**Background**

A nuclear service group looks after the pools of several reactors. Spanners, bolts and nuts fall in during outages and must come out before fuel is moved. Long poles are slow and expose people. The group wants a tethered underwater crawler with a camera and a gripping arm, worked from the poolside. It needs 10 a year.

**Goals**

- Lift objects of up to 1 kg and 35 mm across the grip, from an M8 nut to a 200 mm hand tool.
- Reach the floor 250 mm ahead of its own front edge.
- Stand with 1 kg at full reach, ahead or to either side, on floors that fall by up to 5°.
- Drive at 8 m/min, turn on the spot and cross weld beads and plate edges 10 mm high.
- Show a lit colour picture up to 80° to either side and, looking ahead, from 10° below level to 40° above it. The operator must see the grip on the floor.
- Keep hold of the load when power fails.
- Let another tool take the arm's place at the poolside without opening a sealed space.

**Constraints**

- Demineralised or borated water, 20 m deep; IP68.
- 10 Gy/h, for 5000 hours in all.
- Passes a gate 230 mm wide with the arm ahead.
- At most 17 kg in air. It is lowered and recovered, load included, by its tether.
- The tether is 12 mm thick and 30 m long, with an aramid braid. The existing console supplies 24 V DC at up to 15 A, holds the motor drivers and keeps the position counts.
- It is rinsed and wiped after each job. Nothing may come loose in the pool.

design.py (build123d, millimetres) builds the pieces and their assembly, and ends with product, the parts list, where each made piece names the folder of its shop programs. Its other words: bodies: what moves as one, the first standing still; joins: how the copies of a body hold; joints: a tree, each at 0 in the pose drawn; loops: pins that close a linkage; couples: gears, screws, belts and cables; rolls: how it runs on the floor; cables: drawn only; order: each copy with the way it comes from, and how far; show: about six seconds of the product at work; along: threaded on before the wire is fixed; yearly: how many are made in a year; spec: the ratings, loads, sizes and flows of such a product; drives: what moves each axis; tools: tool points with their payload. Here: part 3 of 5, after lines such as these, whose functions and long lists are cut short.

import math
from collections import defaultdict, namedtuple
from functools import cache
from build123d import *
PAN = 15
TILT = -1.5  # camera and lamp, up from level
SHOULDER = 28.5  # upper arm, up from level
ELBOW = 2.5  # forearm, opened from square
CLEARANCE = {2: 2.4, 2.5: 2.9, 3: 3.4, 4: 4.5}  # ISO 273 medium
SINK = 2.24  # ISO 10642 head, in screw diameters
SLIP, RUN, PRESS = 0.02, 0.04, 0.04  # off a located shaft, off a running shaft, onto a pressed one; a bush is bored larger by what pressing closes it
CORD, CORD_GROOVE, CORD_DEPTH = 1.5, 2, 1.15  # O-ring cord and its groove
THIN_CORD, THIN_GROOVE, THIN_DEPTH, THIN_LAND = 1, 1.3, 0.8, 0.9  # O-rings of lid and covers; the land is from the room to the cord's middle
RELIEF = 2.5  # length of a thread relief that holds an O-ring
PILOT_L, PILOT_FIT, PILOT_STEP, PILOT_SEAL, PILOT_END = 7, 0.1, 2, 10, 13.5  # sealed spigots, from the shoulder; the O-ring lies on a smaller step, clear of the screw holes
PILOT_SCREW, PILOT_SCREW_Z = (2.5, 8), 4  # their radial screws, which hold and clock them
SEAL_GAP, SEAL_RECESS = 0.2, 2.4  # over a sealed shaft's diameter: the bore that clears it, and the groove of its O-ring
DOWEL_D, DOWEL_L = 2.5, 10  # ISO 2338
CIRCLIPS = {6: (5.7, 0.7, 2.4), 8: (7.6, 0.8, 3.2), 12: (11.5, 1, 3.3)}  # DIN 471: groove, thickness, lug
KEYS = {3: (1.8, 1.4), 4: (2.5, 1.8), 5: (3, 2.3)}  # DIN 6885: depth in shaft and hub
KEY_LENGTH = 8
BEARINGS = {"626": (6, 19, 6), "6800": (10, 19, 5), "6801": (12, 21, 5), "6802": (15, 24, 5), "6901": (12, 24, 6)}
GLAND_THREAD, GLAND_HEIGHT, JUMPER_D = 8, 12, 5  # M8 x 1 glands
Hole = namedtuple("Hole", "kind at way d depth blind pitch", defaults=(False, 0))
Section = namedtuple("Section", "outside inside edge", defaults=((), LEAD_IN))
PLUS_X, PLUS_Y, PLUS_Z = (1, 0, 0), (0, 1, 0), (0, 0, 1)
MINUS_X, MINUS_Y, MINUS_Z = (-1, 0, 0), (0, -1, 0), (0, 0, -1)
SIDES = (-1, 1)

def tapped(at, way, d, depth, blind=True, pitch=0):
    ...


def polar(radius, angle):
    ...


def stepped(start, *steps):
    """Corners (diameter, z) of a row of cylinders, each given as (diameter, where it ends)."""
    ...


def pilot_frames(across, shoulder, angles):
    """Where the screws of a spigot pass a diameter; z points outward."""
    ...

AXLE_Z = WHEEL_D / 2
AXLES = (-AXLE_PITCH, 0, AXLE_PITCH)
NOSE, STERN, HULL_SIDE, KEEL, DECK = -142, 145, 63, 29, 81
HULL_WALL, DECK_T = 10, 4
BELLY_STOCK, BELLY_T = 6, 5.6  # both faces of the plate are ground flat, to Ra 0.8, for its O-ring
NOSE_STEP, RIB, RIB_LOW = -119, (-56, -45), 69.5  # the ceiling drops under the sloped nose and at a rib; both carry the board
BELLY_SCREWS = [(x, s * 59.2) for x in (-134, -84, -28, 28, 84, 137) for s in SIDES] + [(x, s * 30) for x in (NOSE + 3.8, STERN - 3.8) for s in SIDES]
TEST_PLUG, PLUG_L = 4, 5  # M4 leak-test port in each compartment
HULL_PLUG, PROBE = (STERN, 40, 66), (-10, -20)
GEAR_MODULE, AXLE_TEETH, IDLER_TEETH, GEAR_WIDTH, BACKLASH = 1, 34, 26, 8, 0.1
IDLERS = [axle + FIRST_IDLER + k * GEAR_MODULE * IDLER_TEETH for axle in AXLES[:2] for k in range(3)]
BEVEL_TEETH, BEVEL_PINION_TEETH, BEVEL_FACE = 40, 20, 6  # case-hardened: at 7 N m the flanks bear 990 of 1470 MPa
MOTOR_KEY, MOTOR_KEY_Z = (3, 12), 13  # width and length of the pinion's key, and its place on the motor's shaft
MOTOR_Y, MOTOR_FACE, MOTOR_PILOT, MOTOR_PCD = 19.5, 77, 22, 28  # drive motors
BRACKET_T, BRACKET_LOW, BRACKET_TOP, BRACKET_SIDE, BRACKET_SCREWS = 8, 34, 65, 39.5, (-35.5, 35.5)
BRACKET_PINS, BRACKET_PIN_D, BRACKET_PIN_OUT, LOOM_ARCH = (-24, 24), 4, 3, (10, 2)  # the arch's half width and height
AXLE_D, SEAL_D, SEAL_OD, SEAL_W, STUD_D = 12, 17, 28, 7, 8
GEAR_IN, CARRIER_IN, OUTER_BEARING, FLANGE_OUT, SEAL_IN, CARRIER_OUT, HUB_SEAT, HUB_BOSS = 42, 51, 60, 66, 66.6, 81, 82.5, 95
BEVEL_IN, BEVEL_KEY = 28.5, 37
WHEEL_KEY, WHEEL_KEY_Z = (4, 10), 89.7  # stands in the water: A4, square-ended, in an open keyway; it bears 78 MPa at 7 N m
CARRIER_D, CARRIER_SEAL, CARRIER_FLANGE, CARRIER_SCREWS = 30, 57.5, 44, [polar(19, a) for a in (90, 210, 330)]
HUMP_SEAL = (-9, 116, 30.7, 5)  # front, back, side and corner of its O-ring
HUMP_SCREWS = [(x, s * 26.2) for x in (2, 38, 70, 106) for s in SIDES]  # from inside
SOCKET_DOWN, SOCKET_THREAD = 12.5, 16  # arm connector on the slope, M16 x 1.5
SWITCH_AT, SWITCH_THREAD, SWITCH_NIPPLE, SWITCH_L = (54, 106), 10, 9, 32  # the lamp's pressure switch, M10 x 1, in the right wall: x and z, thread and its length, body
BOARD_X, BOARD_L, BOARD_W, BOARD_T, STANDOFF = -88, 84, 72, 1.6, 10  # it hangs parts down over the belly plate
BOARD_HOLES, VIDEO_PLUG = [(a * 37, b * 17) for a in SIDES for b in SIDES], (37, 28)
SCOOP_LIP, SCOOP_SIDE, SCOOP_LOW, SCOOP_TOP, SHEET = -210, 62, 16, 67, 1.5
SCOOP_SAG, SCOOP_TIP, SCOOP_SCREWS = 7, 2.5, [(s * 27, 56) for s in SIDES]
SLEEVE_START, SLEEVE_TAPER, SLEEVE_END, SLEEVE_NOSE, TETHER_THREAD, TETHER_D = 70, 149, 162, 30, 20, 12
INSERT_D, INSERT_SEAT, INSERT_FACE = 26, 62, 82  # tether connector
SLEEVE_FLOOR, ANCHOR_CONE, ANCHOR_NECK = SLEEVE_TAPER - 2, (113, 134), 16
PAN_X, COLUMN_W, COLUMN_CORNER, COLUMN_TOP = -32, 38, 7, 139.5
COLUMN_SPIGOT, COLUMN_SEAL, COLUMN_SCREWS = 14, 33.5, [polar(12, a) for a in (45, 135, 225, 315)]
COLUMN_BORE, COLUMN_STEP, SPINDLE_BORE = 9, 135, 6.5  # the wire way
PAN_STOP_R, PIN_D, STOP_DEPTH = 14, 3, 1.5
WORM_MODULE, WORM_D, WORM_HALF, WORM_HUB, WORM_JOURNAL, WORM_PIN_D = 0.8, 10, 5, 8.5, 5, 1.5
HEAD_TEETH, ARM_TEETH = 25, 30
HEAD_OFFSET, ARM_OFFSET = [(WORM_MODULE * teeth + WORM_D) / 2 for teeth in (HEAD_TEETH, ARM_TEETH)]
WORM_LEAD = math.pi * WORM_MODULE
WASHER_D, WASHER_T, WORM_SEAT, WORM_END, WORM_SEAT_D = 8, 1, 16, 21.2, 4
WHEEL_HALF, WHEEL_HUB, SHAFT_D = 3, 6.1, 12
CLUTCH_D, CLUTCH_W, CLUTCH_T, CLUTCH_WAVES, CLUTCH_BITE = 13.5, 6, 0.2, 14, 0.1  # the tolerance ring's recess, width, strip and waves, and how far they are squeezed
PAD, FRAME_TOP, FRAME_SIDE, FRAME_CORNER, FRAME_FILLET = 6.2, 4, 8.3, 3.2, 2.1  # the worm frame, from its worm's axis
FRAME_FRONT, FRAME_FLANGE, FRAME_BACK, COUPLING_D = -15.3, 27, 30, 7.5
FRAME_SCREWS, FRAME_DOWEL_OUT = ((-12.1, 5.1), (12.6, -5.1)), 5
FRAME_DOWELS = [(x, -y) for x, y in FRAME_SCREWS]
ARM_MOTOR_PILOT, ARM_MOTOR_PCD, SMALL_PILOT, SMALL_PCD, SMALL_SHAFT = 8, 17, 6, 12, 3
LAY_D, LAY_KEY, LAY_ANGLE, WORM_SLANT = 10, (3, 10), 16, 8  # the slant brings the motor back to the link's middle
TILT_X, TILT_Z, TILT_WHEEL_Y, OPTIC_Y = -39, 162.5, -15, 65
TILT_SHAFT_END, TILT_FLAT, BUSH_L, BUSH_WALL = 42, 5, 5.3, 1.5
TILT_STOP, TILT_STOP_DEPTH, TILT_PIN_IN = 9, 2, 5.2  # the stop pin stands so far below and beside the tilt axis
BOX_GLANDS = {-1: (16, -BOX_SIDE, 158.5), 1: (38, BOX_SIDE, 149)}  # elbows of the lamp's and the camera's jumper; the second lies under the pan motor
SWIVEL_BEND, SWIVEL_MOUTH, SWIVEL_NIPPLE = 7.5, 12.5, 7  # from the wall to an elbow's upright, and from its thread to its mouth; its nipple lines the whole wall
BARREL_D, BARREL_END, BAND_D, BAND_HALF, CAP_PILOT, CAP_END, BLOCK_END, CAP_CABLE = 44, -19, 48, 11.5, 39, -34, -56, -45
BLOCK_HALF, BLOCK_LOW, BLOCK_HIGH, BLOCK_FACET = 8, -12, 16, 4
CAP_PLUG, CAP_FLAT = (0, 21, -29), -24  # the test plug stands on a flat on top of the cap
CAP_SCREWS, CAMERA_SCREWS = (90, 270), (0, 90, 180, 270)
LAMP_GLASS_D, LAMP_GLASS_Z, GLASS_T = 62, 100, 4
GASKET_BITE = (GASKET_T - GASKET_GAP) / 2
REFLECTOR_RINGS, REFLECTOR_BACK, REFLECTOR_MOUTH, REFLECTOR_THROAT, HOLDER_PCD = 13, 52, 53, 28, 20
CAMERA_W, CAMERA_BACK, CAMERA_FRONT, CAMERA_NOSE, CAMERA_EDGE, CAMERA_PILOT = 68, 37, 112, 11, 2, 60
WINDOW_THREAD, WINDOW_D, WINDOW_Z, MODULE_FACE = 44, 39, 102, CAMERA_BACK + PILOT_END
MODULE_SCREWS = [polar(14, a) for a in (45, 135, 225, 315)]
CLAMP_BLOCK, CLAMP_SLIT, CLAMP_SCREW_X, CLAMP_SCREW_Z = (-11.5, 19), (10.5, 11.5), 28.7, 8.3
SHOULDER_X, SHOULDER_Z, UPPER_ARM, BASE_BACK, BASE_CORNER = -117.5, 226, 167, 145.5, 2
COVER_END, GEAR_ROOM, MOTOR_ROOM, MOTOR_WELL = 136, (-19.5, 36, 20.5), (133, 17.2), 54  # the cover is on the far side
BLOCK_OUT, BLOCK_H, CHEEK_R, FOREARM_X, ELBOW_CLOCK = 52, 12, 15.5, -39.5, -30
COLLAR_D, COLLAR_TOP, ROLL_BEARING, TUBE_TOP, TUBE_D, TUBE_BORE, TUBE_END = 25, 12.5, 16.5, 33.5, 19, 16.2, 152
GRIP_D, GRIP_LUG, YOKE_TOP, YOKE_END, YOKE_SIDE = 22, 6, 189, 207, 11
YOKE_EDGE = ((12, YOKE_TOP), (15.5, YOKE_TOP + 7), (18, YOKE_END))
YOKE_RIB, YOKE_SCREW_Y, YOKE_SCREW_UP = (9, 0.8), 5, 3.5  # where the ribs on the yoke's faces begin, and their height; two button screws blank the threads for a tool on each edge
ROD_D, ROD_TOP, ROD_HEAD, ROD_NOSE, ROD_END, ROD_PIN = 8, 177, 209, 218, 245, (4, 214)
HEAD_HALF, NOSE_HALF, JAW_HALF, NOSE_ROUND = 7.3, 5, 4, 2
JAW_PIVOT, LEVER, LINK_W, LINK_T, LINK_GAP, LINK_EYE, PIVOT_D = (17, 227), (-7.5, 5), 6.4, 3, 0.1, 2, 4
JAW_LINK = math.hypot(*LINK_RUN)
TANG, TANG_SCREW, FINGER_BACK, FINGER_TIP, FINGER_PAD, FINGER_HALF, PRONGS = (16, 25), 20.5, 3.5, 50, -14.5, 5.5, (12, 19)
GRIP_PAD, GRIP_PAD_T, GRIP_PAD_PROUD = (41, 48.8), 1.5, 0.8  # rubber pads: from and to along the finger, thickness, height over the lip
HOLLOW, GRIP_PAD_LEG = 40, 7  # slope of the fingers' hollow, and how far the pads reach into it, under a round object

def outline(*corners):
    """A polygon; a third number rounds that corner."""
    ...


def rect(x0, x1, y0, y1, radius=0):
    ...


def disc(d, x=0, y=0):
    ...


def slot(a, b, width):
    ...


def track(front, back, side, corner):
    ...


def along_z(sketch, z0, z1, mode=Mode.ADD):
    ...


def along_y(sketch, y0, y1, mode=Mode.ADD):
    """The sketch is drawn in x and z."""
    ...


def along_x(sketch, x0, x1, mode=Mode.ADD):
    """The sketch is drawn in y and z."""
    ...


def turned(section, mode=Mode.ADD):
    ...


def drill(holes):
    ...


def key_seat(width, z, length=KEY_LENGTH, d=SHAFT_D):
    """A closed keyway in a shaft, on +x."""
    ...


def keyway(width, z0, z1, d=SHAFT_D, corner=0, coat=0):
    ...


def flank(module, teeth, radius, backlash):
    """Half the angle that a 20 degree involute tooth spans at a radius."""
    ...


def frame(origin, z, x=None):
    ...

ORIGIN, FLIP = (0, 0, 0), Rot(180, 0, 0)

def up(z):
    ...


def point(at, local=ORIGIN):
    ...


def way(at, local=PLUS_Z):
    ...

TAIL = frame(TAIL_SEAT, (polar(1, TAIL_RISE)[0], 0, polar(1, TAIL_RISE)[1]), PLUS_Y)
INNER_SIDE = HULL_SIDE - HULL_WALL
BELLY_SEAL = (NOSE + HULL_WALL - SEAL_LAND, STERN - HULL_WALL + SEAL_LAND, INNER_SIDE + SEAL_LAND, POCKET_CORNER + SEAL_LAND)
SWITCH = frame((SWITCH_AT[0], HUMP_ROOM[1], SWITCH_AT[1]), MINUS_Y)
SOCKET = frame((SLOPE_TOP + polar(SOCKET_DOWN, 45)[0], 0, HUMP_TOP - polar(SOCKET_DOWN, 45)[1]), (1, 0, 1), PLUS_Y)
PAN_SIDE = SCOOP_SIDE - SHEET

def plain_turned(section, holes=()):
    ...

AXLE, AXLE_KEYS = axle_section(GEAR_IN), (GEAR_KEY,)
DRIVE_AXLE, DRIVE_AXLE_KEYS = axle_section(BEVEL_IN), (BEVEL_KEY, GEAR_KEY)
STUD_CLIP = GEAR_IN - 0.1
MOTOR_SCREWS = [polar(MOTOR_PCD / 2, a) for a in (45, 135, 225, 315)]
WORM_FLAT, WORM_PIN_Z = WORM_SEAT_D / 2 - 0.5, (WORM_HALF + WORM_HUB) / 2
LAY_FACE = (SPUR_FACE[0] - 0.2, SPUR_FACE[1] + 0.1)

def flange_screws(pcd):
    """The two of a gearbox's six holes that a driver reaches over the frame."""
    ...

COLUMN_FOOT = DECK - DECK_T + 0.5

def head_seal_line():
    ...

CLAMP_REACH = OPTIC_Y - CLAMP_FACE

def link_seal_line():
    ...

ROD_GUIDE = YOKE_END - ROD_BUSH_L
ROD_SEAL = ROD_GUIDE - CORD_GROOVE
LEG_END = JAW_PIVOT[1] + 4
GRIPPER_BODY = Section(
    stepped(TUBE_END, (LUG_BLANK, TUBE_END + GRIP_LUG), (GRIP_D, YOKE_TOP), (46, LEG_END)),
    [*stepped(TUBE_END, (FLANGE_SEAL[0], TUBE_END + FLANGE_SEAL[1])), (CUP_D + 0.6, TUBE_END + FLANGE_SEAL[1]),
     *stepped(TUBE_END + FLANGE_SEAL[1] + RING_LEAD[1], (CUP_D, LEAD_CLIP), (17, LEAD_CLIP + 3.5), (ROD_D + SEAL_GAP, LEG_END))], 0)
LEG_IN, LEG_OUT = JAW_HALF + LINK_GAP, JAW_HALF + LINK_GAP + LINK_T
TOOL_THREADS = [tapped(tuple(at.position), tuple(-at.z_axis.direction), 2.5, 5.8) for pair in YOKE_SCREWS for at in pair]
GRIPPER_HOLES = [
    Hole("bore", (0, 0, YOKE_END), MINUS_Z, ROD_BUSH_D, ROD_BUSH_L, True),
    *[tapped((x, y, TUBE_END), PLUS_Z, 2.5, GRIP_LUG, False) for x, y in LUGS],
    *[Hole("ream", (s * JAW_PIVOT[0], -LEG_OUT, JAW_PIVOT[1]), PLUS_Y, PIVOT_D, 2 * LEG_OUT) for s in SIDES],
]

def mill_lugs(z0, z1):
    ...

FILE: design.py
@cache
def make_gripper_body():
    """A barrel for the lead screw, a flat yoke, and a pair of legs for each finger."""
    x, z = JAW_PIVOT
    rib_in, rib_top = YOKE_RIB[0], YOKE_SIDE + YOKE_RIB[1]
    with BuildPart() as body:
        turned(GRIPPER_BODY)
        mill_lugs(TUBE_END, TUBE_END + GRIP_LUG)
        along_z(disc(48), YOKE_TOP, LEG_END, Mode.SUBTRACT)
        along_y(outline(*YOKE_EDGE, *[(-a, b) for a, b in reversed(YOKE_EDGE)]), -YOKE_SIDE, YOKE_SIDE)
        along_z(disc(ROD_D + SEAL_GAP), YOKE_TOP, YOKE_END, Mode.SUBTRACT)
        along_z(disc(ROD_D + SEAL_RECESS), ROD_SEAL, ROD_GUIDE, Mode.SUBTRACT)
        for s in SIDES:
            along_y(outline(*[(s * a, b) for a, b in ((rib_in, YOKE_TOP), *YOKE_EDGE, (rib_in, YOKE_END))]), -rib_top, rib_top)
            leg = slot((s * (x - 3.5), YOKE_END - 1), (s * x, z), 8)
            along_y(leg, -LEG_OUT, -LEG_IN)
            along_y(leg, LEG_IN, LEG_OUT)
        drill(GRIPPER_HOLES + TOOL_THREADS)
    return body.part


JAW_LINK_HOLES = [Hole("ream", (x, 0, LINK_T), MINUS_Z, PIVOT_D, LINK_T) for x in (0, JAW_LINK)] + [Hole("drill", (JAW_LINK / 2, 0, LINK_T), MINUS_Z, LINK_EYE, LINK_T)]
KNUCKLE_HOLES = [*[tapped((x, -JAW_HALF, z), PLUS_Y, 3, 2 * JAW_HALF, False) for x, z in ((0, 0), LEVER)], tapped((0, 0, TANG_SCREW), MINUS_X, 3, JAW_HALF, False)]
FINGER_HOLES = [Hole("sink", (FINGER_BACK, 0, TANG_SCREW), MINUS_X, 3, FINGER_BACK)]


@cache
def make_jaw_link():
    with BuildPart() as link:
        along_z(slot((0, 0), (JAW_LINK, 0), LINK_W), 0, LINK_T)
        drill(JAW_LINK_HOLES)
    return link.part


@cache
def make_knuckle():
    """A bell crank about its pivot, with a tang for the finger."""
    with BuildPart() as knuckle:
        along_y(outline((4, -4, 4), (4, 4), (2.5, TANG[0]), (0, TANG[0]), (0, TANG[1]), (-JAW_HALF, TANG[1]), (-JAW_HALF, 9.5, 2.1),
                        (LEVER[0] - 3.3, 8, 3), (LEVER[0] - 3.3, 2.5, 3), (-2.5, -4, 3)), -JAW_HALF, JAW_HALF)
        drill(KNUCKLE_HOLES)
    return knuckle.part


def hollow_z(x):
    """Where the slope of a finger's hollow, on which the pad's bent end lies, passes x."""
    edge = GRIP_PAD[0] + GRIP_PAD_T * math.tan(math.radians(HOLLOW / 2))
    return edge - (x - FINGER_PAD - GRIP_PAD_T) / math.tan(math.radians(HOLLOW))


def finger_side():
    lip = FINGER_PAD + GRIP_PAD_PROUD
    return outline((FINGER_BACK, TANG[0] + 1.6), (FINGER_BACK, TANG[1] + 2, 8), (FINGER_PAD + 5.5, FINGER_TIP, 2), (lip, FINGER_TIP),
                   (lip, hollow_z(lip)), (-JAW_HALF - 1, hollow_z(-JAW_HALF - 1), 8), (-JAW_HALF - 1, TANG[0] + 1.6))


@cache
def make_grip_pad(half):
    """Bent over the edge of the finger's hollow and bonded into its rebate, whose lip takes the pull."""
    (heel, tip), (rise, deep), (back, under) = GRIP_PAD, polar(GRIP_PAD_LEG, HOLLOW), polar(GRIP_PAD_T, 90 - HOLLOW)
    with BuildPart() as pad:
        along_y(outline((tip, 0), (heel, 0), (heel - rise, deep), (heel - rise + back, deep + under),
                        (hollow_z(FINGER_PAD + GRIP_PAD_T), GRIP_PAD_T), (tip, GRIP_PAD_T)), -half, half)
        if half > PRONGS[0]:  # the fork's window
            along_z(rect(TANG[1] + 5, heel - 0.5, -PRONGS[0], PRONGS[0], 5), 0, 2 * GRIP_PAD_LEG, Mode.SUBTRACT)
    return pad.part


def finger_cuts():
    """The rebate for the pad, the slot for the knuckle's tang, and its screw hole."""
    along_y(rect(FINGER_PAD, FINGER_PAD + GRIP_PAD_T, TANG[1], GRIP_PAD[1]), -PRONGS[1], PRONGS[1], Mode.SUBTRACT)
    along_x(rect(-JAW_HALF - 0.05, JAW_HALF + 0.05, 0, TANG[1] + 2.5, 2.1), FINGER_PAD, 0, Mode.SUBTRACT)
    drill(FINGER_HOLES)


@cache
def make_finger():
    with BuildPart() as finger:
        along_y(finger_side(), -FINGER_HALF, FINGER_HALF)
        finger_cuts()
    return finger.part


@cache
def make_forked_finger():
    """A bar joins the tips of its prongs, so that it takes nuts and short bolts too."""
    inner, outer = PRONGS
    with BuildPart() as fork:
        along_y(finger_side(), -outer, outer)
        along_x(rect(-outer, outer, TANG[0] + 1.6, FINGER_TIP + 10, 7), FINGER_PAD, FINGER_BACK, Mode.INTERSECT)
        along_x(rect(-inner, inner, TANG[1] + 5, GRIP_PAD[0] - 0.5, 5), FINGER_PAD, FINGER_BACK, Mode.SUBTRACT)  # the bar lies behind the work
        finger_cuts()
    return fork.part


# ================================================================ bought parts
def hexagon(across_flats):
    with BuildSketch() as sketch:
        RegularPolygon(across_flats / 2, 6, major_radius=False)
    return sketch.sketch


@cache
def make_screw(standard, m, length):
    """ISO 4762 cap, ISO 10642 countersunk, ISO 7380 button and ISO 4026 set screws."""
    cap = {2: 3.8, 2.5: 4.5, 3: 5.5, 4: 7}[m]
    head, top, socket = {
        "ISO4762": ([(m, 0), (cap, 0), (cap, 0.9 * m), (cap - 0.2 * m, m)], m, 0.8 * m),
        "ISO10642": ([(m, -(SINK - 1) * m / 2), (SINK * m, 0)], 0, 0.65 * m),
        "ISO7380": ([(m, 0), (1.9 * m, 0), (1.9 * m, 0.1 * m), (1.5 * m, 0.4 * m), (0.9 * m, 0.55 * m)], 0.55 * m, 0.65 * m),
        "ISO4026": ([(m, 0)], 0, 0.5 * m),
    }[standard]
    with BuildPart() as screw:
        turned(Section([(0.76 * m, -length), (m, 0.12 * m - length), *head], edge=0))
        along_z(hexagon(socket), top - 0.45 * m, top, Mode.SUBTRACT)
    return screw.part


FOOT_SCREW_L, FOOT_WASHER = 16, (6.6, 0.6)


@cache
def make_foot_screw():
    (across, thick), plain = FOOT_WASHER, make_screw("ISO4762", 3, FOOT_SCREW_L)
    with BuildPart() as screw:
        add(up(thick) * plain)
        along_z(disc(across), 0, thick)
    return screw.part


@cache
def make_pivot_screw():
    with BuildPart() as screw:
        turned(Section(stepped(-3.6, (3, 0), (PIVOT_D - RUN, LINK_T + 2 * LINK_GAP), (6.5, 5)), edge=0.3))
        along_z(hexagon(2), 3.6, 5, Mode.SUBTRACT)
    return screw.part


@cache
def make_test_plug():
    with BuildPart() as plug:
        turned(Section(stepped(-PLUG_L, (TEST_PLUG, 0), (8, 2)), edge=0.5))
        along_z(hexagon(2.5), 0.5, 2, Mode.SUBTRACT)
    return plug.part


@cache
def make_dowel(d, length):  # m6 in H7, set with retaining compound; drawn at its nominal size
    return plain_turned(Section(stepped(0, (d, length)), edge=d / 10))


@cache
def make_o_ring(bore, cord=CORD):
    with BuildPart() as ring:
        Torus((bore + cord) / 2, cord / 2)
    return ring.part


@cache
def make_thrust_washer():
    return plain_turned(Section(stepped(0, (WASHER_D, WASHER_T)), stepped(0, (WORM_JOURNAL + 0.05, WASHER_T)), 0))


WORM_TIP, WORM_ROOT = WORM_D + 2 * WORM_MODULE, WORM_D - 2.5 * WORM_MODULE
WORM_GAP, SLOPE = 0.65, math.tan(math.radians(20))  # width of the groove at its root, with 0.12 of backlash


@cache
def make_worm():
    """Worm and wheel are bought as a matched set: the shop neither grinds threads nor hobs throats."""
    over = WORM_TIP / 2 + 0.2
    wide = WORM_GAP / 2 + (over - WORM_ROOT / 2) * SLOPE
    gap = Wire.make_polygon([(WORM_ROOT / 2, 0, -WORM_GAP / 2), (over, 0, -wide), (over, 0, wide), (WORM_ROOT / 2, 0, WORM_GAP / 2)])
    turn = Solid.sweep(Face(gap), Wire([Edge.make_helix(WORM_LEAD, WORM_LEAD, WORM_D / 2)]), is_frenet=True)
    with BuildPart() as worm:
        turned(Section(stepped(-WORM_HALF, (WORM_TIP, WORM_HALF), (WORM_ROOT - 0.1, WORM_HUB)), stepped(-WORM_HALF, (WORM_JOURNAL, WORM_HUB)), 0))
        for k in range(-3, 3):
            add(Pos(0, 0, k * WORM_LEAD) * turn, mode=Mode.SUBTRACT)
        along_x(disc(WORM_PIN_D, 0, WORM_PIN_Z), -WORM_D, WORM_D, Mode.SUBTRACT)
    return worm.part


@cache
def make_spring_pin():  # drawn as it sits in its hole
    return plain_turned(Section(stepped(-WORM_ROOT / 2, (WORM_PIN_D, WORM_ROOT / 2)), stepped(-WORM_ROOT / 2, (0.9, WORM_ROOT / 2)), 0))


def throat_wire(teeth, z):
    """The teeth of a worm wheel at z from its middle, where they have risen round the worm."""
    pitch = WORM_MODULE * teeth / 2
    root, tip = [pitch + WORM_D / 2 - math.sqrt((d / 2 + WORM_MODULE / 4) ** 2 - z**2) for d in (WORM_TIP, WORM_ROOT)]
    tip = min(tip, pitch + 1.5 * WORM_MODULE)
    thinner = (WORM_D - 2 * math.hypot(WORM_D / 2, z)) * SLOPE
    twist = math.degrees(WORM_MODULE / 2 * math.atan2(z, WORM_D / 2) / pitch)
    flanks = [[(*polar(r, twist + 360 * k / teeth + s * flank(WORM_MODULE, teeth, r, thinner)), z) for r in (tip, (root + tip) / 2, root)[::s]] for k in range(teeth) for s in SIDES]
    return Wire([edge for a, b in zip(flanks, flanks[1:] + flanks[:1]) for edge in (Edge.make_three_point_arc(*a), Edge.make_line(a[2], b[0]))])


def worm_wheel(teeth, bore, hub, low, high):
    add(Solid.make_loft([throat_wire(teeth, z) for z in (-WHEEL_HALF, 0, WHEEL_HALF)]))
    along_z(disc(hub), low, high)
    drill([Hole("ream", (0, 0, high), MINUS_Z, bore, high - low)])


HEAD_WHEEL = (HEAD_TEETH, SHAFT_D, 17.5, -WHEEL_HALF, WHEEL_HUB)
CLUTCH_Z = (WHEEL_HUB - WHEEL_HALF - CLUTCH_W) / 2


@cache
def make_head_worm_wheel():
    with BuildPart() as wheel:
        worm_wheel(*HEAD_WHEEL)
        keyway(3, -WHEEL_HALF, WHEEL_HUB)
    return wheel.part


@cache
def make_pan_worm_wheel():
    """A land on each side of the tolerance ring centres it."""
    with BuildPart() as wheel:
        worm_wheel(*HEAD_WHEEL)
        along_z(disc(CLUTCH_D), CLUTCH_Z - 0.1, CLUTCH_Z + CLUTCH_W + 0.1, Mode.SUBTRACT)
    return wheel.part


@cache
def make_arm_worm_wheel():
    with BuildPart() as wheel:
        worm_wheel(ARM_TEETH, LAY_D, 16, -WHEEL_HUB, LAY_FACE[0])
        keyway(LAY_KEY[0], -WHEEL_HUB, LAY_FACE[0], LAY_D)
    return wheel.part


@cache
def make_tolerance_ring():
    """An open ring of strip with waves that face inward, drawn at their free height."""
    foot, crest, pitch = CLUTCH_D / 2 - CLUTCH_T, (SHAFT_D - RUN) / 2 - CLUTCH_BITE, 360 / (CLUTCH_WAVES + 0.5)
    waves = [(r, pitch * (k + share)) for k in range(CLUTCH_WAVES + 1) for r, share in ((foot, 0), (foot, 0.25), (crest, 0.55), (crest, 0.7))][:-2]
    with BuildPart() as ring:
        along_z(outline(*[polar(r + CLUTCH_T, a) for r, a in waves], *[polar(r, a) for r, a in reversed(waves)]), 0, CLUTCH_W)
    return ring.part


JUNCTION_H, JUNCTION_SIDE, JUNCTION_SOCKET, JUNCTION_WAYS = 6, 7, 2.8, 16


@cache
def make_junction():
    """Two keyed sockets, each with two rows of eight contacts at 1.25, that are wired pin for pin."""
    with BuildPart() as block:
        along_z(track(-6, 6, JUNCTION_SIDE, 0.5), 0, JUNCTION_H)
        for x in (-JUNCTION_SOCKET, JUNCTION_SOCKET):
            along_z(track(x - 1.6, x + 1.6, JUNCTION_SIDE - 1, 0) + rect(x, x + 2.2, -1, 1), JUNCTION_H - 1, JUNCTION_H, Mode.SUBTRACT)
    return block.part


def laid_o_ring(line, cord=CORD):
    """A large O-ring as it lies in its groove."""
    path = line.face().outer_wire()
    with BuildPart() as ring:
        sweep(Plane(path @ 0, z_dir=path % 0) * disc(cord), path)
    return ring.part


@cache
def make_belly_seal():
    return laid_o_ring(track(*BELLY_SEAL))


@cache
def make_hump_seal():
    return laid_o_ring(track(*HUMP_SEAL))


@cache
def make_head_seal():
    return laid_o_ring(head_seal_line(), THIN_CORD)


@cache
def make_link_seal():
    return laid_o_ring(link_seal_line(), THIN_CORD)


@cache
def make_bearing_ring(number, inner):
    bore, outside, width = BEARINGS[number]
    race = bore + 0.32 * (outside - bore)
    sizes = (race, bore) if inner else (outside, race + 0.6)
    return plain_turned(Section(stepped(0, (sizes[0], width)), stepped(0, (sizes[1], width)), 0.2))


@cache
def make_lip_seal():  # its rubber case is 0.2 larger until it is pressed in
    return plain_turned(Section([(SEAL_OD, 0), (SEAL_OD, SEAL_W), (SEAL_OD - 3, SEAL_W), (SEAL_OD - 3, 2), (SEAL_D + 4, 2), (SEAL_D + 5, SEAL_W - 0.4)],
                                [(SEAL_D + 3, 0), (SEAL_D + 2.8, 2), (SEAL_D, 5), (SEAL_D + 3, SEAL_W - 0.4)], 0))


@cache
def make_circlip(d):
    groove, thick, lug = CIRCLIPS[d]
    with BuildPart() as clip:
        with BuildSketch():
            add([disc(groove + 2.8, 0, 0.3), rect(-0.42 * d, 0.42 * d, -d, -0.3 * d)])
            Circle(groove / 2 + lug, mode=Mode.INTERSECT)
            add([disc(groove), rect(-0.12 * d, 0.12 * d, -d, 0)], mode=Mode.SUBTRACT)
            add([disc(1.3, *polar(groove / 2 + lug / 2, 270 + s * 26)) for s in SIDES], mode=Mode.SUBTRACT)
        extrude(amount=thick)
    return clip.part


@cache
def make_key(width, length, edge=0):
    """Lies along z, with its underside at x = 0."""
    reach = (length - width) / 2
    with BuildPart() as bar:
        along_x(slot((0, -reach), (0, reach), width), 0, width)
        if edge:
            chamfer(bar.edges().group_by(Axis.X)[-1], edge)
    return bar.part


@cache
def make_wheel_key():
    width, length = WHEEL_KEY
    with BuildPart() as bar:
        along_z(rect(0, width, -width / 2, width / 2), -length / 2, length / 2)
        chamfer(bar.edges().group_by(Axis.Z)[-1], 0.3)
    return bar.part


@cache
def make_standoff():
    with BuildPart() as standoff:
        along_z(hexagon(5.5), 0, STANDOFF)
        along_z(disc(3), -6, 0)
        along_z(disc(3), STANDOFF - 6, STANDOFF, Mode.SUBTRACT)
    return standoff.part


Motor = namedtuple("Motor", "d gearbox encoder length pilot boss screws m shaft reach side_socket", defaults=(False,))
DRIVE_MOTOR = Motor(36, 39.5, 13, 110.5, MOTOR_PILOT, 2.5, tuple(MOTOR_SCREWS), 3, 8, 20)
ARM_MOTOR = Motor(22, 25, 8, 66, ARM_MOTOR_PILOT, 2, flange_screws(ARM_MOTOR_PCD), 2, WORM_SEAT_D, 8.5)
HEAD_MOTOR = Motor(16, 26, 8, 61, SMALL_PILOT, 2, flange_screws(SMALL_PCD), 2, WORM_SEAT_D, 8.5, True)
GRIP_MOTOR = Motor(16, 21, 3, 49.5, SMALL_PILOT, 1, ((0, SMALL_PCD / 2), (0, -SMALL_PCD / 2)), 2, SMALL_SHAFT, 8)
ROLL_MOTOR = GRIP_MOTOR._replace(gearbox=26.5, length=55, reach=13)


@cache
def make_motor(motor):
    """Planetary gearbox, can and encoder cap with its plug; the front face is z = 0."""
    cap = motor.encoder
    with BuildPart() as case:
        turned(Section(stepped(-motor.length, (motor.d - 3, cap - motor.length), (motor.d - 0.2, -motor.gearbox - 0.6), (motor.d - 1, -motor.gearbox),
                               (motor.d, 0), (motor.pilot - SLIP, motor.boss)), edge=0.3))
        if motor.side_socket:
            along_z(rect(motor.d / 2 - 3.5, motor.d, -0.2 * motor.d, 0.2 * motor.d), 1 - motor.length, cap - 1 - motor.length, Mode.SUBTRACT)
        else:
            along_z(rect(-0.2 * motor.d, 0.2 * motor.d, -0.1 * motor.d, 0.1 * motor.d), -motor.length, 2 - motor.length, Mode.SUBTRACT)
        along_z(disc(motor.shaft + 0.1), -4, motor.boss, Mode.SUBTRACT)
        drill([Hole("drill", (x, y, 0), MINUS_Z, motor.m, 2.3 * motor.m) for x, y in motor.screws])
    return case.part


def shaft_flat(d):
    return d / 2 - 0.5


@cache
def make_motor_shaft(motor):
    with BuildPart() as shaft:
        turned(Section(stepped(-4, (motor.shaft - SLIP, motor.reach)), edge=0.2))
        if motor == DRIVE_MOTOR:
            key_seat(MOTOR_KEY[0], MOTOR_KEY_Z, MOTOR_KEY[1], motor.shaft)
        else:
            along_z(rect(shaft_flat(motor.shaft), motor.shaft, -motor.shaft, motor.shaft), motor.boss + 1.5, motor.reach, Mode.SUBTRACT)
    return shaft.part


def bevel_teeth(teeth, mate):
    """Straight bevel teeth of module 1 about z, their apex at the origin and the first one on +x; returns the root cone."""
    cone, toe = math.atan2(teeth, mate), 1 - 2 * BEVEL_FACE / math.hypot(teeth, mate)
    virtual = teeth / math.cos(cone)

    def heel(rise):
        return teeth / 2 + rise * math.cos(cone), mate / 2 - rise * math.sin(cone)

    def corner(side, rise):
        r, z = heel(rise)
        return Vector(*polar(r, side * flank(1, virtual, virtual / 2 + rise, BACKLASH) / math.cos(cone)), z)
    rises = (-1.6, -0.6, 0, 0.5, 1)
    ring = [corner(-1, rise) for rise in rises] + [corner(1, rise) for rise in rises[::-1]]
    back = Vector(math.sin(cone), 0, math.cos(cone))
    ring = [v * (math.hypot(teeth, mate) / 2 / v.dot(back)) for v in ring]
    tooth = Solid.make_loft([Wire.make_polygon([v * k for v in ring]) for k in (toe, 1)], ruled=True)
    add([Rot(0, 0, 360 * k / teeth) * tooth for k in range(teeth)])
    r, z = heel(-1.25)
    return [(2 * r * k, z * k) for k in (toe - 0.01, 1.01)]


BEVEL_HUB, BEVEL_SET = 29, 25  # pinion's back and set screw, from the apex
BEVEL_SET_HOLE = tapped((8, 0, BEVEL_SET), MINUS_X, 3, 3, False)


@cache
def make_bevel_gear():
    face, back = BEVEL_IN - MOTOR_Y, GEAR_IN - MOTOR_Y
    with BuildPart() as wheel:
        root = bevel_teeth(BEVEL_TEETH, BEVEL_PINION_TEETH)
        turned(Section([(27.4, face), *root, (37.6, 12.4), *stepped(12.4, (24, back))], stepped(face, (AXLE_D, back)), 0))
        keyway(4, face, back)
    return wheel.part


@cache
def make_bevel_pinion():
    with BuildPart() as pinion:
        root = bevel_teeth(BEVEL_PINION_TEETH, BEVEL_TEETH)
        turned(Section([*root, *stepped(21, (16, BEVEL_HUB))], [(DRIVE_MOTOR.shaft, root[0][1]), (DRIVE_MOTOR.shaft, BEVEL_HUB)], 0))
        keyway(MOTOR_KEY[0], 0, BEVEL_HUB, DRIVE_MOTOR.shaft)
        drill([BEVEL_SET_HOLE])
    return pinion.part


GLAND_NIPPLE = 5


@cache
def make_gland(height=GLAND_HEIGHT):
    """M8 x 1 gland with a rubber insert round the jumper and an O-ring under its collar."""
    with BuildPart() as gland:
        along_z(disc(GLAND_THREAD), -GLAND_NIPPLE, 0)
        along_z(hexagon(10), 0, 3)
        if height == GLAND_HEIGHT:
            turned(Section([*stepped(3, (8, 4.5), (10, height - 2)), (7, height)], edge=0))
            along_z(hexagon(10), 4.5, height - 3)
        else:
            turned(Section([(9, 3), (7, height)], edge=0))
        along_z(disc(JUMPER_D + 0.1), -GLAND_NIPPLE, height, Mode.SUBTRACT)
    return gland.part


@cache
def make_elbow_gland():
    """The same gland on an elbow, which swivels on its nipple and is locked pointing up, along x."""
    bend = Edge.make_tangent_arc(ORIGIN, PLUS_Z, (SWIVEL_BEND, 0, SWIVEL_BEND))
    with BuildPart() as gland:
        along_z(disc(GLAND_THREAD), -SWIVEL_NIPPLE, 0)
        along_z(hexagon(10), 0, 2.5)
        along_z(rect(-4.5, 4.5, -4.5, 4.5, 1), 2.5, SWIVEL_BEND + 4.5)
        along_x(disc(GLAND_THREAD, 0, SWIVEL_BEND), 0, SWIVEL_MOUTH)
        along_x(Pos(0, SWIVEL_BEND) * hexagon(10), SWIVEL_BEND, SWIVEL_MOUTH - 1)
        along_z(disc(JUMPER_D + 0.1), -SWIVEL_NIPPLE, 0, Mode.SUBTRACT)
        sweep(disc(JUMPER_D + 0.1), bend, mode=Mode.SUBTRACT)
        along_x(disc(JUMPER_D + 0.1, 0, SWIVEL_BEND), SWIVEL_BEND, SWIVEL_MOUTH, Mode.SUBTRACT)
    return gland.part


@cache
def make_cable_sleeve():  # a length of rubber tube that lines the long cable hole; drawn at its free size
    length = BASE_BACK - MOTOR_ROOM[0] - GLAND_NIPPLE
    return plain_turned(Section(stepped(0, (GLAND_THREAD - 0.7, length)), stepped(0, (JUMPER_D + 0.2, length)), 0))


@cache
def make_strain_relief():
    return plain_turned(Section(stepped(-2, (11, 0), (COLUMN_BORE, 10)), stepped(-2, (6.2, 10)), 0.3))


@cache
def make_tether_gland():
    with BuildPart() as gland:
        turned(Section([*stepped(-9, (TETHER_THREAD, 0), (22, 17)), (17, 21)], edge=0))
        along_z(hexagon(24), 0, 4)
        along_z(hexagon(24), 7, 16)
        along_z(disc(TETHER_D + 0.1), -9, 21, Mode.SUBTRACT)
    return gland.part


@cache
def make_tether_potting():
    """Fills the anchor's cone and neck round the tether."""
    outside = [(INSERT_D - 1 - SLIP, ANCHOR_CONE[0]), *stepped(ANCHOR_CONE[1], (ANCHOR_NECK - SLIP, SLEEVE_FLOOR))]
    return plain_turned(Section(outside, stepped(ANCHOR_CONE[0], (TETHER_D + 0.1, SLEEVE_FLOOR)), 0))


@cache
def make_tether_insert():
    with BuildPart() as insert:
        along_z(disc(INSERT_D - 0.1), INSERT_SEAT, INSERT_FACE)
        along_z(disc(16), INSERT_SEAT + 6, INSERT_FACE, Mode.SUBTRACT)
    return insert.part


@cache
def make_tether_plug():
    return plain_turned(Section([*stepped(INSERT_SEAT + 6, (15.9, INSERT_FACE), (INSERT_D, INSERT_FACE + 20)), (16, INSERT_FACE + 30)]))


SOCKET_HEX, PLUG_END = 7, 56


@cache
def make_arm_socket():
    with BuildPart() as socket:
        turned(Section(stepped(-8, (SOCKET_THREAD, SOCKET_HEX + 10))))
        along_z(hexagon(22), 0, SOCKET_HEX)
    return socket.part


@cache
def make_arm_plug():
    with BuildPart() as plug:
        turned(Section([(19, SOCKET_HEX), (19, 25), *stepped(27, (15, 37), (13.5, 38), (15, 41), (9, PLUG_END))], edge=0))
        along_z(hexagon(20), SOCKET_HEX + 1, 23)
        along_z(hexagon(11), 45, PLUG_END - 1.5)
        along_z(disc(SOCKET_THREAD), SOCKET_HEX, SOCKET_HEX + 10.5, Mode.SUBTRACT)
        along_z(disc(JUMPER_D + 0.1), 40, PLUG_END, Mode.SUBTRACT)
    return plug.part


@cache
def make_glass(d):
    return plain_turned(Section(stepped(0, (d, GLASS_T)), edge=0.3))


@cache
def make_pressure_switch():
    """Stands inside the hump, with its mouth in the water; it cuts the lamp before the crawler surfaces."""
    with BuildPart() as switch:
        along_z(disc(SWITCH_THREAD), -SWITCH_NIPPLE, 0)
        along_z(hexagon(22), 0, 10)
        along_z(disc(20), 10, SWITCH_L)
        along_z(disc(3), -SWITCH_NIPPLE, -1, Mode.SUBTRACT)
    return switch.part


HOLDER_T = 3


@cache
def make_lamp_holder():
    holes = [Hole("drill", (s * HOLDER_PCD / 2, 0, -HOLDER_T), PLUS_Z, CLEARANCE[2.5], HOLDER_T) for s in SIDES]
    pins = [Hole("drill", (0, s * 3.175, 8), MINUS_Z, 1.2, 7) for s in SIDES]  # GY6.35
    return plain_turned(Section(stepped(-HOLDER_T, (27, 0), (12.8, 8))), holes + pins)


@cache
def make_bulb():
    with BuildPart() as bulb:
        turned(Section([(9, 0), (9, 7), (12, 10), (12, 27, 5), (2, 29), (2, 31)], edge=0))
        for s in SIDES:
            along_z(disc(1.2, 0, s * 3.175), -7, 0)
    return bulb.part


@cache
def make_camera_module():
    with BuildPart() as module:
        along_z(rect(-19, 19, -19, 19, 3), 0, 26)
        turned(Section(stepped(26, (28, 36), (30, 44))))
        along_z(disc(24), 42, 44, Mode.SUBTRACT)
        along_z(rect(-5, 5, -2.5, 2.5), -3, 0)
        drill([Hole("drill", (x, y, 0), PLUS_Z, 3, 6) for x, y in MODULE_SCREWS])
    return module.part


@cache
def make_leak_probe():
    with BuildPart() as probe:
        along_z(rect(-15, 15, -6, 6, 2), 0, 2)
    return probe.part


SPANNER_T = 2 * (JAW_PIVOT[0] + FINGER_PAD)


@cache
def make_spanner():
    """The adjustable spanner that the jaws hold, across the forearm."""
    with BuildPart() as spanner:
        along_x(outline((114, 260, 7), (114, 275.5, 7), (-24, 281), (-38, 296, 5), (-62, 292, 8), (-66, 275), (-80, 273), (-99, 281, 1.5), (-102, 270, 8),
                        (-76, 257, 14), (-52, 260, 14), (-32, 268, 20)), -SPANNER_T / 2, SPANNER_T / 2)
        along_x(outline((-62, 280), (-72, 280), (-96, 286, 1), (-68, 290, 6), (-60, 289)), -SPANNER_T / 2, SPANNER_T / 2)  # sliding jaw
        along_x(disc(8, 105, 268), -SPANNER_T, SPANNER_T, Mode.SUBTRACT)
        along_x(slot((-36, 283), (-48, 277), 8), -SPANNER_T, SPANNER_T, Mode.SUBTRACT)  # window of the knurled screw
    return spanner.part


# ================================================================ where every copy stands, and how it gets there
PLACES, BODIES = defaultdict(list), defaultdict(list)
JOINS, JOINTS, COUPLES, LOOPS, DRIVES, WHEELS, FASTENERS = [], [], [], [], [], [], {}
SCREW_KINDS = {"ISO4762": "Cap screw", "ISO10642": "Countersunk screw", "ISO7380": "Button screw", "ISO4026": "Set screw"}
CAP, SUNK, BUTTON, SET = SCREW_KINDS

BOARD = Pos(BOARD_X, 0, RIB_LOW - STANDOFF) * Rot(0, 180, 0)
HEAD = Pos(PAN_X, 0, 0) * Rot(0, 0, PAN)
OPTICS = HEAD * Pos(TILT_X, 0, TILT_Z) * Rot(0, TILT, 0)
BASE = HEAD * Pos(SHOULDER_X, 0, SHOULDER_Z)
UPPER = BASE * Rot(0, SHOULDER, 0) * Pos(-UPPER_ARM, 0, 0)
YOKE = UPPER * Rot(0, ELBOW, 0)
FOREARM = YOKE * frame((FOREARM_X, 0, 0), MINUS_Z, MINUS_X)


def copy(name, body, at=Location()):
    PLACES[name].append(at)
    label = f"{name}-{len(PLACES[name])}"
    BODIES[body].append(label)
    return label


def put(copies, at=Location(), local=PLUS_Z, travel=40, then=None):
    """One step of assembly: the copies come from a direction of the frame, or round a corner."""
    step = {"put": [copies] if isinstance(copies, str) else list(copies)}
    if then:
        return {**step, "path": [way(at, [travel * v for v in local]), then]}
    return {**step, "from": way(at, local), "travel": travel}


def group(name, first, *steps):
    return {"group": name, "steps": [{"put": [first] if isinstance(first, str) else list(first)}, *steps]}


def fixed(a, b, how):
    JOINS.append([a, b, how])
    return a


def circlip(d, body, shaft, at):
    return fixed(copy(f"Circlip {d}", body, at), shaft, "snap")


def key(width, body, at, length=KEY_LENGTH, d=SHAFT_D):
    return copy(f"Key {width}x{length}", body, at * Pos(d / 2 - KEYS[width][0], 0, 0))


def dowels(body, housing, places, out, d=DOWEL_D):
    """Pressed in until they stand so far out of the face."""
    return put([fixed(copy(f"Dowel {d}x{DOWEL_L}", body, at * up(out - DOWEL_L)), housing, "press") for at in places], places[0])


def screws(standard, m, length, body, places):
    """Every thread, made ones too, is set with medium threadlocker; it is left out of the joins."""
    name = f"{SCREW_KINDS[standard]} M{m}x{length}"
    FASTENERS[name] = f"{standard} M{m}x{length}"
    return put([copy(name, body, at) for at in places], places[0], travel=length + 2)


def set_screw(m, length, body, at, flat, z):
    """Bears on a flat that faces +x of the frame."""
    return screws(SET, m, length, body, [at * frame((flat + length, 0, z), PLUS_X)])


def o_ring(bore, body, at, cord=CORD):
    name = f"O-ring {bore}x{cord}"
    FASTENERS[name] = f"ORING {bore}x{cord}"
    return copy(name, body, at)


def bearing(number, inner_body, outer_body, at):
    return [copy(f"Bearing {number} inner ring", inner_body, at), copy(f"Bearing {number} outer ring", outer_body, at)]


def motor(name, case_body, shaft_body, case_at, shaft_at):
    return [copy(name, case_body, case_at), copy(f"{name} shaft", shaft_body, shaft_at)]


def hinge(name, on, moves, at, axis=PLUS_Z, span=None, pose=0, **more):
    JOINTS.append({"name": name, "type": "hinge", "on": on, "moves": moves, "at": point(at), "axis": way(at, axis),
                   **({"range": [v - pose for v in span]} if span else {}), **more})


def mesh(follows, drive, ratio, *between):
    COUPLES.append({"follows": follows, "drive": drive, "ratio": ratio, "between": list(between)})


def drive(joint, by, rated, peak, speed):
    """The peak is where the driver's current limit is set."""
    DRIVES.append({"joint": joint, "by": by, "rated": rated, "peak": peak, "speed": speed})


def axle_frame(x, side):
    return frame((x, 0, AXLE_Z), (0, side, 0), (-side, 0, 0))


SIDE_NAMES, AXLE_NAMES = {-1: "left", 1: "right"}, ("front", "middle", "rear")
HUB_SLOTS = (70, 80, 48)
DROP = [0, 0, -60]  # out through the open belly

def wheel_drive(side, hull):
    """Three axle cartridges, two rows of idlers and three wheels; returns the steps inside and outside the hull."""
    idlers, inside, outside, train = [], [], [], {}
    for x, place, slot_angle in zip(AXLES, AXLE_NAMES, HUB_SLOTS):
        at, body, rear, middle = axle_frame(x, side), f"{SIDE_NAMES[side]} {place} wheel", place == "rear", place == "middle"
        carrier, axle = copy("Axle carrier", "chassis", at), copy("Drive axle" if rear else "Axle", body, at)
        seals = [fixed(copy("Lip seal", "chassis", at * up(SEAL_IN + k * SEAL_W)), carrier, "press") for k in range(2)]
        inside.append(group(
            f"{body} cartridge", carrier,
            put(bearing("6901", body, "chassis", at * up(OUTER_BEARING)), at), put(bearing("6901", body, "chassis", at * up(CARRIER_IN)), at, MINUS_Z),
            put(axle, at, travel=70), *[put(seal, at) for seal in seals], put(o_ring(27.5, "chassis", at * up(CARRIER_SEAL + 1)), at, MINUS_Z),
            put([key(4, body, at * up(z)) for z in (DRIVE_AXLE_KEYS if rear else AXLE_KEYS)], at, PLUS_X, 25)))
        wheel = copy("Axle gear", body, at)
        cartridge = [put(f"@{body} cartridge", at, travel=45), screws(CAP, 3, 8, "chassis", [at * Pos(a, b, FLANGE_OUT) for a, b in CARRIER_SCREWS])]
        if rear:
            train["bevel"] = copy("Bevel gear", body, at * up(MOTOR_Y))
            inside += [group(f"{body} gears", wheel, put(train["bevel"], at, MINUS_Z)),
                       put(f"@{body} gears", local=PLUS_X, travel=2.1 * GEAR_MODULE, then=DROP), *cartridge]
        else:
            inside += [*cartridge, put(wheel, at, MINUS_Z, 14, DROP)]
        inside.append(put(circlip(AXLE_D, body, axle, at * up((BEVEL_IN if rear else GEAR_IN) - 1)), at, MINUS_Z, 4, DROP))
        hub = copy("Wheel hub", body, at)
        tyre = fixed(copy("Tread tyre" if middle else "Tyre", body, at), hub, "glue")
        outside += [put(copy("Wheel key", body, at * Pos(AXLE_D / 2 - KEYS[WHEEL_KEY[0]][0], 0, WHEEL_KEY_Z)), at, travel=15),
                    group(body, hub, put(tyre, at)), put(f"@{body}", at), put(copy("Hub screw", body, at * up(HUB_BOSS) * Rot(0, 0, slot_angle)), at, travel=15)]
        hinge(body, "chassis", body, Pos(x, side * HULL_SIDE, AXLE_Z), MINUS_Y)
        WHEELS.append([body, tyre])
        train[x] = (body, wheel, AXLE_TEETH)
    for k, x in enumerate(IDLERS):
        at, body = axle_frame(x, side), f"{SIDE_NAMES[side]} idler {k + 1}"
        idler = copy("Idler", body, at * Rot(0, 0, 0 if k % 3 == 1 else 180 / IDLER_TEETH))
        stud = fixed(copy("Idler stud", "chassis", at), hull, "press")
        idlers += [group(f"{body} stud", stud, put(o_ring(STUD_D, "chassis", at * up(HULL_SIDE - CORD_DEPTH / 2)), at, MINUS_Z)),
                   put(f"@{body} stud", at, travel=30), put(idler, at, MINUS_Z, 15, DROP),
                   put(circlip(STUD_D, "chassis", stud, at * up(STUD_CLIP - CIRCLIPS[STUD_D][1])), at, MINUS_Z, 4, DROP)]
        hinge(body, "chassis", body, Pos(x, side * INNER_SIDE, AXLE_Z), MINUS_Y)
        train[x] = (body, idler, IDLER_TEETH)
    row = [train[x] for x in sorted((*AXLES, *IDLERS), reverse=True)]
    for (driver, a, teeth_a), (follower, b, teeth_b) in zip(row, row[1:]):
        mesh(follower, driver, -teeth_a / teeth_b, b, a)
    return idlers + inside, outside, train["bevel"]


def drive_motors(bevels):
    steps = []
    for side, bevel in zip(SIDES, bevels):
        body, joint = f"{SIDE_NAMES[side]} motor", f"{SIDE_NAMES[side]} rear wheel"
        face = frame((MOTOR_FACE, side * MOTOR_Y, AXLE_Z), PLUS_X, PLUS_Y)
        apex = frame((AXLES[-1], side * MOTOR_Y, AXLE_Z), MINUS_X, PLUS_Y) * Rot(0, 0, 180 / BEVEL_PINION_TEETH)
        shaft = apex * up(AXLES[-1] - MOTOR_FACE) * FLIP
        unit, pinion = motor("Drive motor", "chassis", body, face, shaft), copy("Bevel pinion", body, apex)
        (width, length), d = MOTOR_KEY, DRIVE_MOTOR.shaft
        steps += [put(unit, face, MINUS_Z), screws(CAP, 3, 12, "chassis", [face * Pos(x, y, BRACKET_T) for x, y in MOTOR_SCREWS]),
                  put(key(width, body, shaft * up(MOTOR_KEY_Z), length, d), shaft, PLUS_X, 4, way(face, (0, 0, 30))),
                  put(pinion, face), set_screw(3, 3, body, apex, d / 2 - KEYS[width][0] + width, BEVEL_SET)]
        hinge(body, "chassis", body, face)
        mesh(body, joint, -side * BEVEL_TEETH / BEVEL_PINION_TEETH, pinion, bevel)
        drive(joint, unit, 5.5, 7, 180)
    return [dowels("chassis", "Hull-1", [Pos(MOTOR_FACE + BRACKET_T / 2, y, BRACKET_TOP) * FLIP for y in BRACKET_PINS], BRACKET_PIN_OUT, BRACKET_PIN_D),
            group("motors", copy("Motor bracket", "chassis", Pos(MOTOR_FACE, 0, 0)), *steps), put("@motors", local=MINUS_X, travel=6, then=DROP),
            screws(CAP, 4, 40, "chassis", [Pos(MOTOR_FACE + BRACKET_T / 2, y, BRACKET_LOW) * FLIP for y in BRACKET_SCREWS])]


def chassis():
    body, under_deck, in_groove = "chassis", DECK - DECK_T, CORD_DEPTH / 2
    hull, column = copy("Hull", body), copy("Column", body, Pos(PAN_X, 0, 0))
    board_at = [BOARD * Pos(x, y, -STANDOFF) for x, y in BOARD_HOLES]
    steps = [
        {"put": [hull]},
        put(o_ring(32, body, Pos(PAN_X, 0, DECK - in_groove))), put(column),
        put(fixed(copy("Strain relief", body, Pos(PAN_X, 0, COLUMN_FOOT)), column, "press"), local=MINUS_Z, travel=70),
        screws(CAP, 4, 12, body, [Pos(PAN_X + x, y, under_deck) * FLIP for x, y in COLUMN_SCREWS]),
        put(fixed(copy("Stop pin 3x8", body, Pos(PAN_X - PAN_STOP_R, 0, COLUMN_TOP - 6.2)), column, "press")),
        put(copy("Hump seal", body, up(DECK - in_groove))),
        group("hump", copy("Hump", body), put(copy("Pressure switch", body, SWITCH), SWITCH, travel=11, then=DROP)), put("@hump", travel=70),
        screws(CAP, 3, 10, body, [Pos(x, y, under_deck) * FLIP for x, y in HUMP_SCREWS]),
        put(copy("Arm socket", body, SOCKET), SOCKET), put(copy("Arm plug", body, SOCKET), SOCKET)]
    sides = [wheel_drive(side, hull) for side in SIDES]
    socket, anchor = copy("Tail socket", body, TAIL), copy("Tether anchor", body, TAIL)
    plate, pan = copy("Belly plate", body, up(KEEL - BELLY_T)), copy("Scoop pan", body)
    cheeks = [fixed(copy("Scoop cheek", body, frame((0, y, 0), MINUS_Y, PLUS_X)), pan, "weld") for y in (-PAN_SIDE, SCOOP_SIDE)]
    steps += [
        *sides[0][0], *sides[1][0], *drive_motors([side[2] for side in sides]),
        put([copy("Standoff", body, at) for at in board_at], BOARD, travel=60), put(copy("Distribution board", body, BOARD), BOARD),
        screws(CAP, 3, 6, body, [at * up(STANDOFF + BOARD_T) for at in board_at]),
        group("tail", socket, put(o_ring(22, body, TAIL * up(-RELIEF / 2)), TAIL, MINUS_Z), put(o_ring(34, body, TAIL * up(SLEEVE_START + RELIEF / 2)), TAIL)),
        group("anchor", anchor, {"put": [fixed(copy("Tether potting", body, TAIL), anchor, "glue")], "in_place": "poured"}),
        put("@tail", TAIL), put([fixed(copy("Tether insert", body, TAIL), socket, "glue"), copy("Tether plug", body, TAIL)], TAIL),
        put("@anchor", TAIL), put(copy("Tether sleeve", body, TAIL), TAIL, travel=90),
        put(copy("Tether gland", body, TAIL * up(SLEEVE_END)), TAIL),
        put(copy("Belly seal", body, up(KEEL + in_groove)), local=MINUS_Z),
        group("belly", plate, put(fixed(copy("Leak probe", body, Pos(*PROBE, KEEL)), plate, "glue"))), put("@belly", local=MINUS_Z),
        screws(BUTTON, 3, 12, body, [Pos(x, y, KEEL - BELLY_T) * FLIP for x, y in BELLY_SCREWS]),
        put(copy("Test plug", body, frame(HULL_PLUG, PLUS_X)), local=PLUS_X, travel=10),
        group("scoop", pan, put(cheeks[0], local=MINUS_Y), put(cheeks[1], local=PLUS_Y)), put("@scoop", local=MINUS_X),
        screws(CAP, 4, 6, body, [frame((NOSE - SHEET, y, z), MINUS_X) for y, z in SCOOP_SCREWS])]
    return steps, sides[0][1] + sides[1][1]


def tooth_angle(at, wheel_at):
    """Where a wheel's first tooth points in a frame."""
    x, y, _ = way(at.inverse() * wheel_at, PLUS_X)
    return math.degrees(math.atan2(y, x))


def worm_unit(name, body, size, centre, mount, wheel_at):
    """Frame, motor, coupling and worm, built on the bench. In the frame centre, x runs to the motor and y from the wheel to the worm."""
    kind, teeth, apart = {"Head": (HEAD_MOTOR, HEAD_TEETH, HEAD_OFFSET), "Arm": (ARM_MOTOR, ARM_TEETH, ARM_OFFSET)}[size]
    rotor, face = f"{name} worm", mount * frame((FRAME_BACK, 0, 0), MINUS_X, PLUS_Z)
    at = centre * frame((0, apart, 0), PLUS_X, MINUS_Y) * Rot(0, 0, teeth * (tooth_angle(centre, wheel_at) - 90))
    worm, shaft = copy("Worm", rotor, at), copy("Worm shaft", rotor, at)
    unit = motor(f"{size} motor", body, rotor, face, at * up(FRAME_BACK) * FLIP)
    pin_way = PLUS_X if way(mount.inverse() * at, PLUS_X)[2] > 0 else MINUS_X
    hinge(rotor, body, rotor, at)
    return worm, unit, [
        copy(f"{size} worm frame", body, mount), put(copy("Coupling", rotor, at), mount), put(unit, face, MINUS_Z),
        screws(CAP, 2, 6, body, [face * Pos(x, y, FRAME_BACK - FRAME_FLANGE) for x, y in kind.screws]), put(worm, mount),
        put([copy("Thrust washer", rotor, at * up(z)) for z in (-WORM_HALF - WASHER_T, WORM_HUB)], mount), put(shaft, at, MINUS_Z),
        put(fixed(copy("Spring pin", rotor, at * frame((0, 0, WORM_PIN_Z), PLUS_X)), shaft, "press"), at, pin_way, 12)]


def frame_fixings(body, housing, mount, screw_length):
    """The dowels that go in ahead of a worm frame, and the screws that follow it."""
    return (dowels(body, housing, [mount * Pos(x, y, -PAD) for x, y in FRAME_DOWELS], FRAME_DOWEL_OUT),
            screws(SUNK, 2.5, screw_length, body, [mount * Pos(x, y, FRAME_TOP) for x, y in FRAME_SCREWS]))


def optic(side):
    return OPTICS * frame((0, side * OPTIC_Y, 0), MINUS_X, MINUS_Y)


def lamp_and_camera():
    body, lamp, camera = "optics", optic(-1), optic(1)
    holder = lamp * up(REFLECTOR_BACK)
    barrels = [copy("Lamp body", body, lamp), copy("Camera tail", body, camera)]

    def pilot_seal(at, d, shoulder):
        return put(o_ring(round(d - PILOT_STEP - 2 * CORD), body, at * up(shoulder + PILOT_SEAL + 1)), at, travel=70)

    def pilot_screws(at, across, shoulder, angles):
        return [screws(SUNK, *PILOT_SCREW, body, [at * seat]) for seat in pilot_frames(across, shoulder, angles)]
    unit = copy("Lamp holder", body, holder)
    steps = [
        group("lamp", barrels[0],
              group("reflector", copy("Reflector", body, lamp), put(unit, lamp, MINUS_Z),
                    screws(CAP, 2.5, 6, body, [holder * Pos(s * HOLDER_PCD / 2, 0, -HOLDER_T) * FLIP for s in SIDES]),
                    put(fixed(copy("Bulb", body, holder * up(8)), unit, "press"), lamp, travel=60)),  # its pins sit in spring contacts
              put("@reflector", lamp, travel=70), put(copy("Lamp glass", body, lamp * up(LAMP_GLASS_Z)), lamp),
              put(o_ring(LAMP_GLASS_D, body, lamp * up(LAMP_GLASS_Z + GLASS_T - 1.2)), lamp),
              put(copy("Lamp gasket", body, lamp * up(LAMP_GLASS_Z + GLASS_T - GASKET_BITE)), lamp), put(copy("Bezel", body, lamp), lamp)),
        group("camera", barrels[1],
              put(copy("Camera module", body, camera * up(MODULE_FACE)), camera),
              screws(CAP, 3, 8, body, [camera * Pos(x, y, MODULE_FACE - 4) * FLIP for x, y in MODULE_SCREWS]),
              pilot_seal(camera, CAMERA_PILOT, CAMERA_BACK), put(copy("Camera housing", body, camera), camera, travel=70),
              *pilot_screws(camera, CAMERA_W, CAMERA_BACK, CAMERA_SCREWS),
              put(copy("Camera window", body, camera * up(WINDOW_Z)), camera), put(o_ring(WINDOW_D, body, camera * up(WINDOW_Z + GLASS_T - 1.2)), camera),
              put(copy("Window gasket", body, camera * up(WINDOW_Z + GLASS_T - GASKET_BITE)), camera),
              put(copy("Window ring", body, camera), camera))]
    for side, name, barrel in zip(SIDES, ("lamp", "camera"), barrels):
        at = OPTICS * frame((0, side * OPTIC_Y, 0), (-side, 0, 0), (0, -side, 0))
        clamp, pin = fixed(copy("Tilt clamp", body, at), barrel, "clamp"), at * frame((CLAMP_REACH - TILT_PIN_IN, -TILT_STOP, -TILT_STOP), PLUS_X)
        axis = optic(side)
        gland, plug = axis * frame((0, BLOCK_HIGH, CAP_CABLE), PLUS_Y, PLUS_X), axis * frame(CAP_PLUG, PLUS_Y)
        steps += [group(f"{name} clamp", clamp, put(fixed(copy("Stop pin 3x8", body, pin), clamp, "press"), pin, travel=10)),
                  group(f"{name} cap", copy("End cap", body, axis), pilot_seal(axis, CAP_PILOT, BARREL_END),
                        put(copy("Feed-through", body, gland), gland, travel=10), put(copy("Test plug", body, plug), plug, travel=10)),
                  group(f"{name} unit", f"@{name}", put(f"@{name} clamp", axis, MINUS_Z), put(f"@{name} cap", axis, MINUS_Z),
                        *pilot_screws(axis, BARREL_D, BARREL_END, CAP_SCREWS),
                        screws(CAP, 3, 16, body, [at * frame((CLAMP_SCREW_X, CLAMP_BLOCK[1], s * CLAMP_SCREW_Z), PLUS_Y) for s in SIDES])),
                  put(f"@{name} unit", at, MINUS_X, 20),
                  put(screws(SET, 4, 6, body, [at * frame((CLAMP_SCREW_X, -TILT_FLAT - 6, 0), MINUS_Y)])["put"], at, MINUS_Y, 30, way(at, (-100, 0, 0)))]
    return steps


HEAD_JUNCTIONS = {-1: (62, -15), 1: (78, 0)}  # of lamp and camera, on the floor of the box
LINK_JUNCTION = (46, 9.7)


def box_gland(side):
    """z points out of the wall, and x up."""
    return HEAD * frame(BOX_GLANDS[side], (0, side, 0), PLUS_Z)
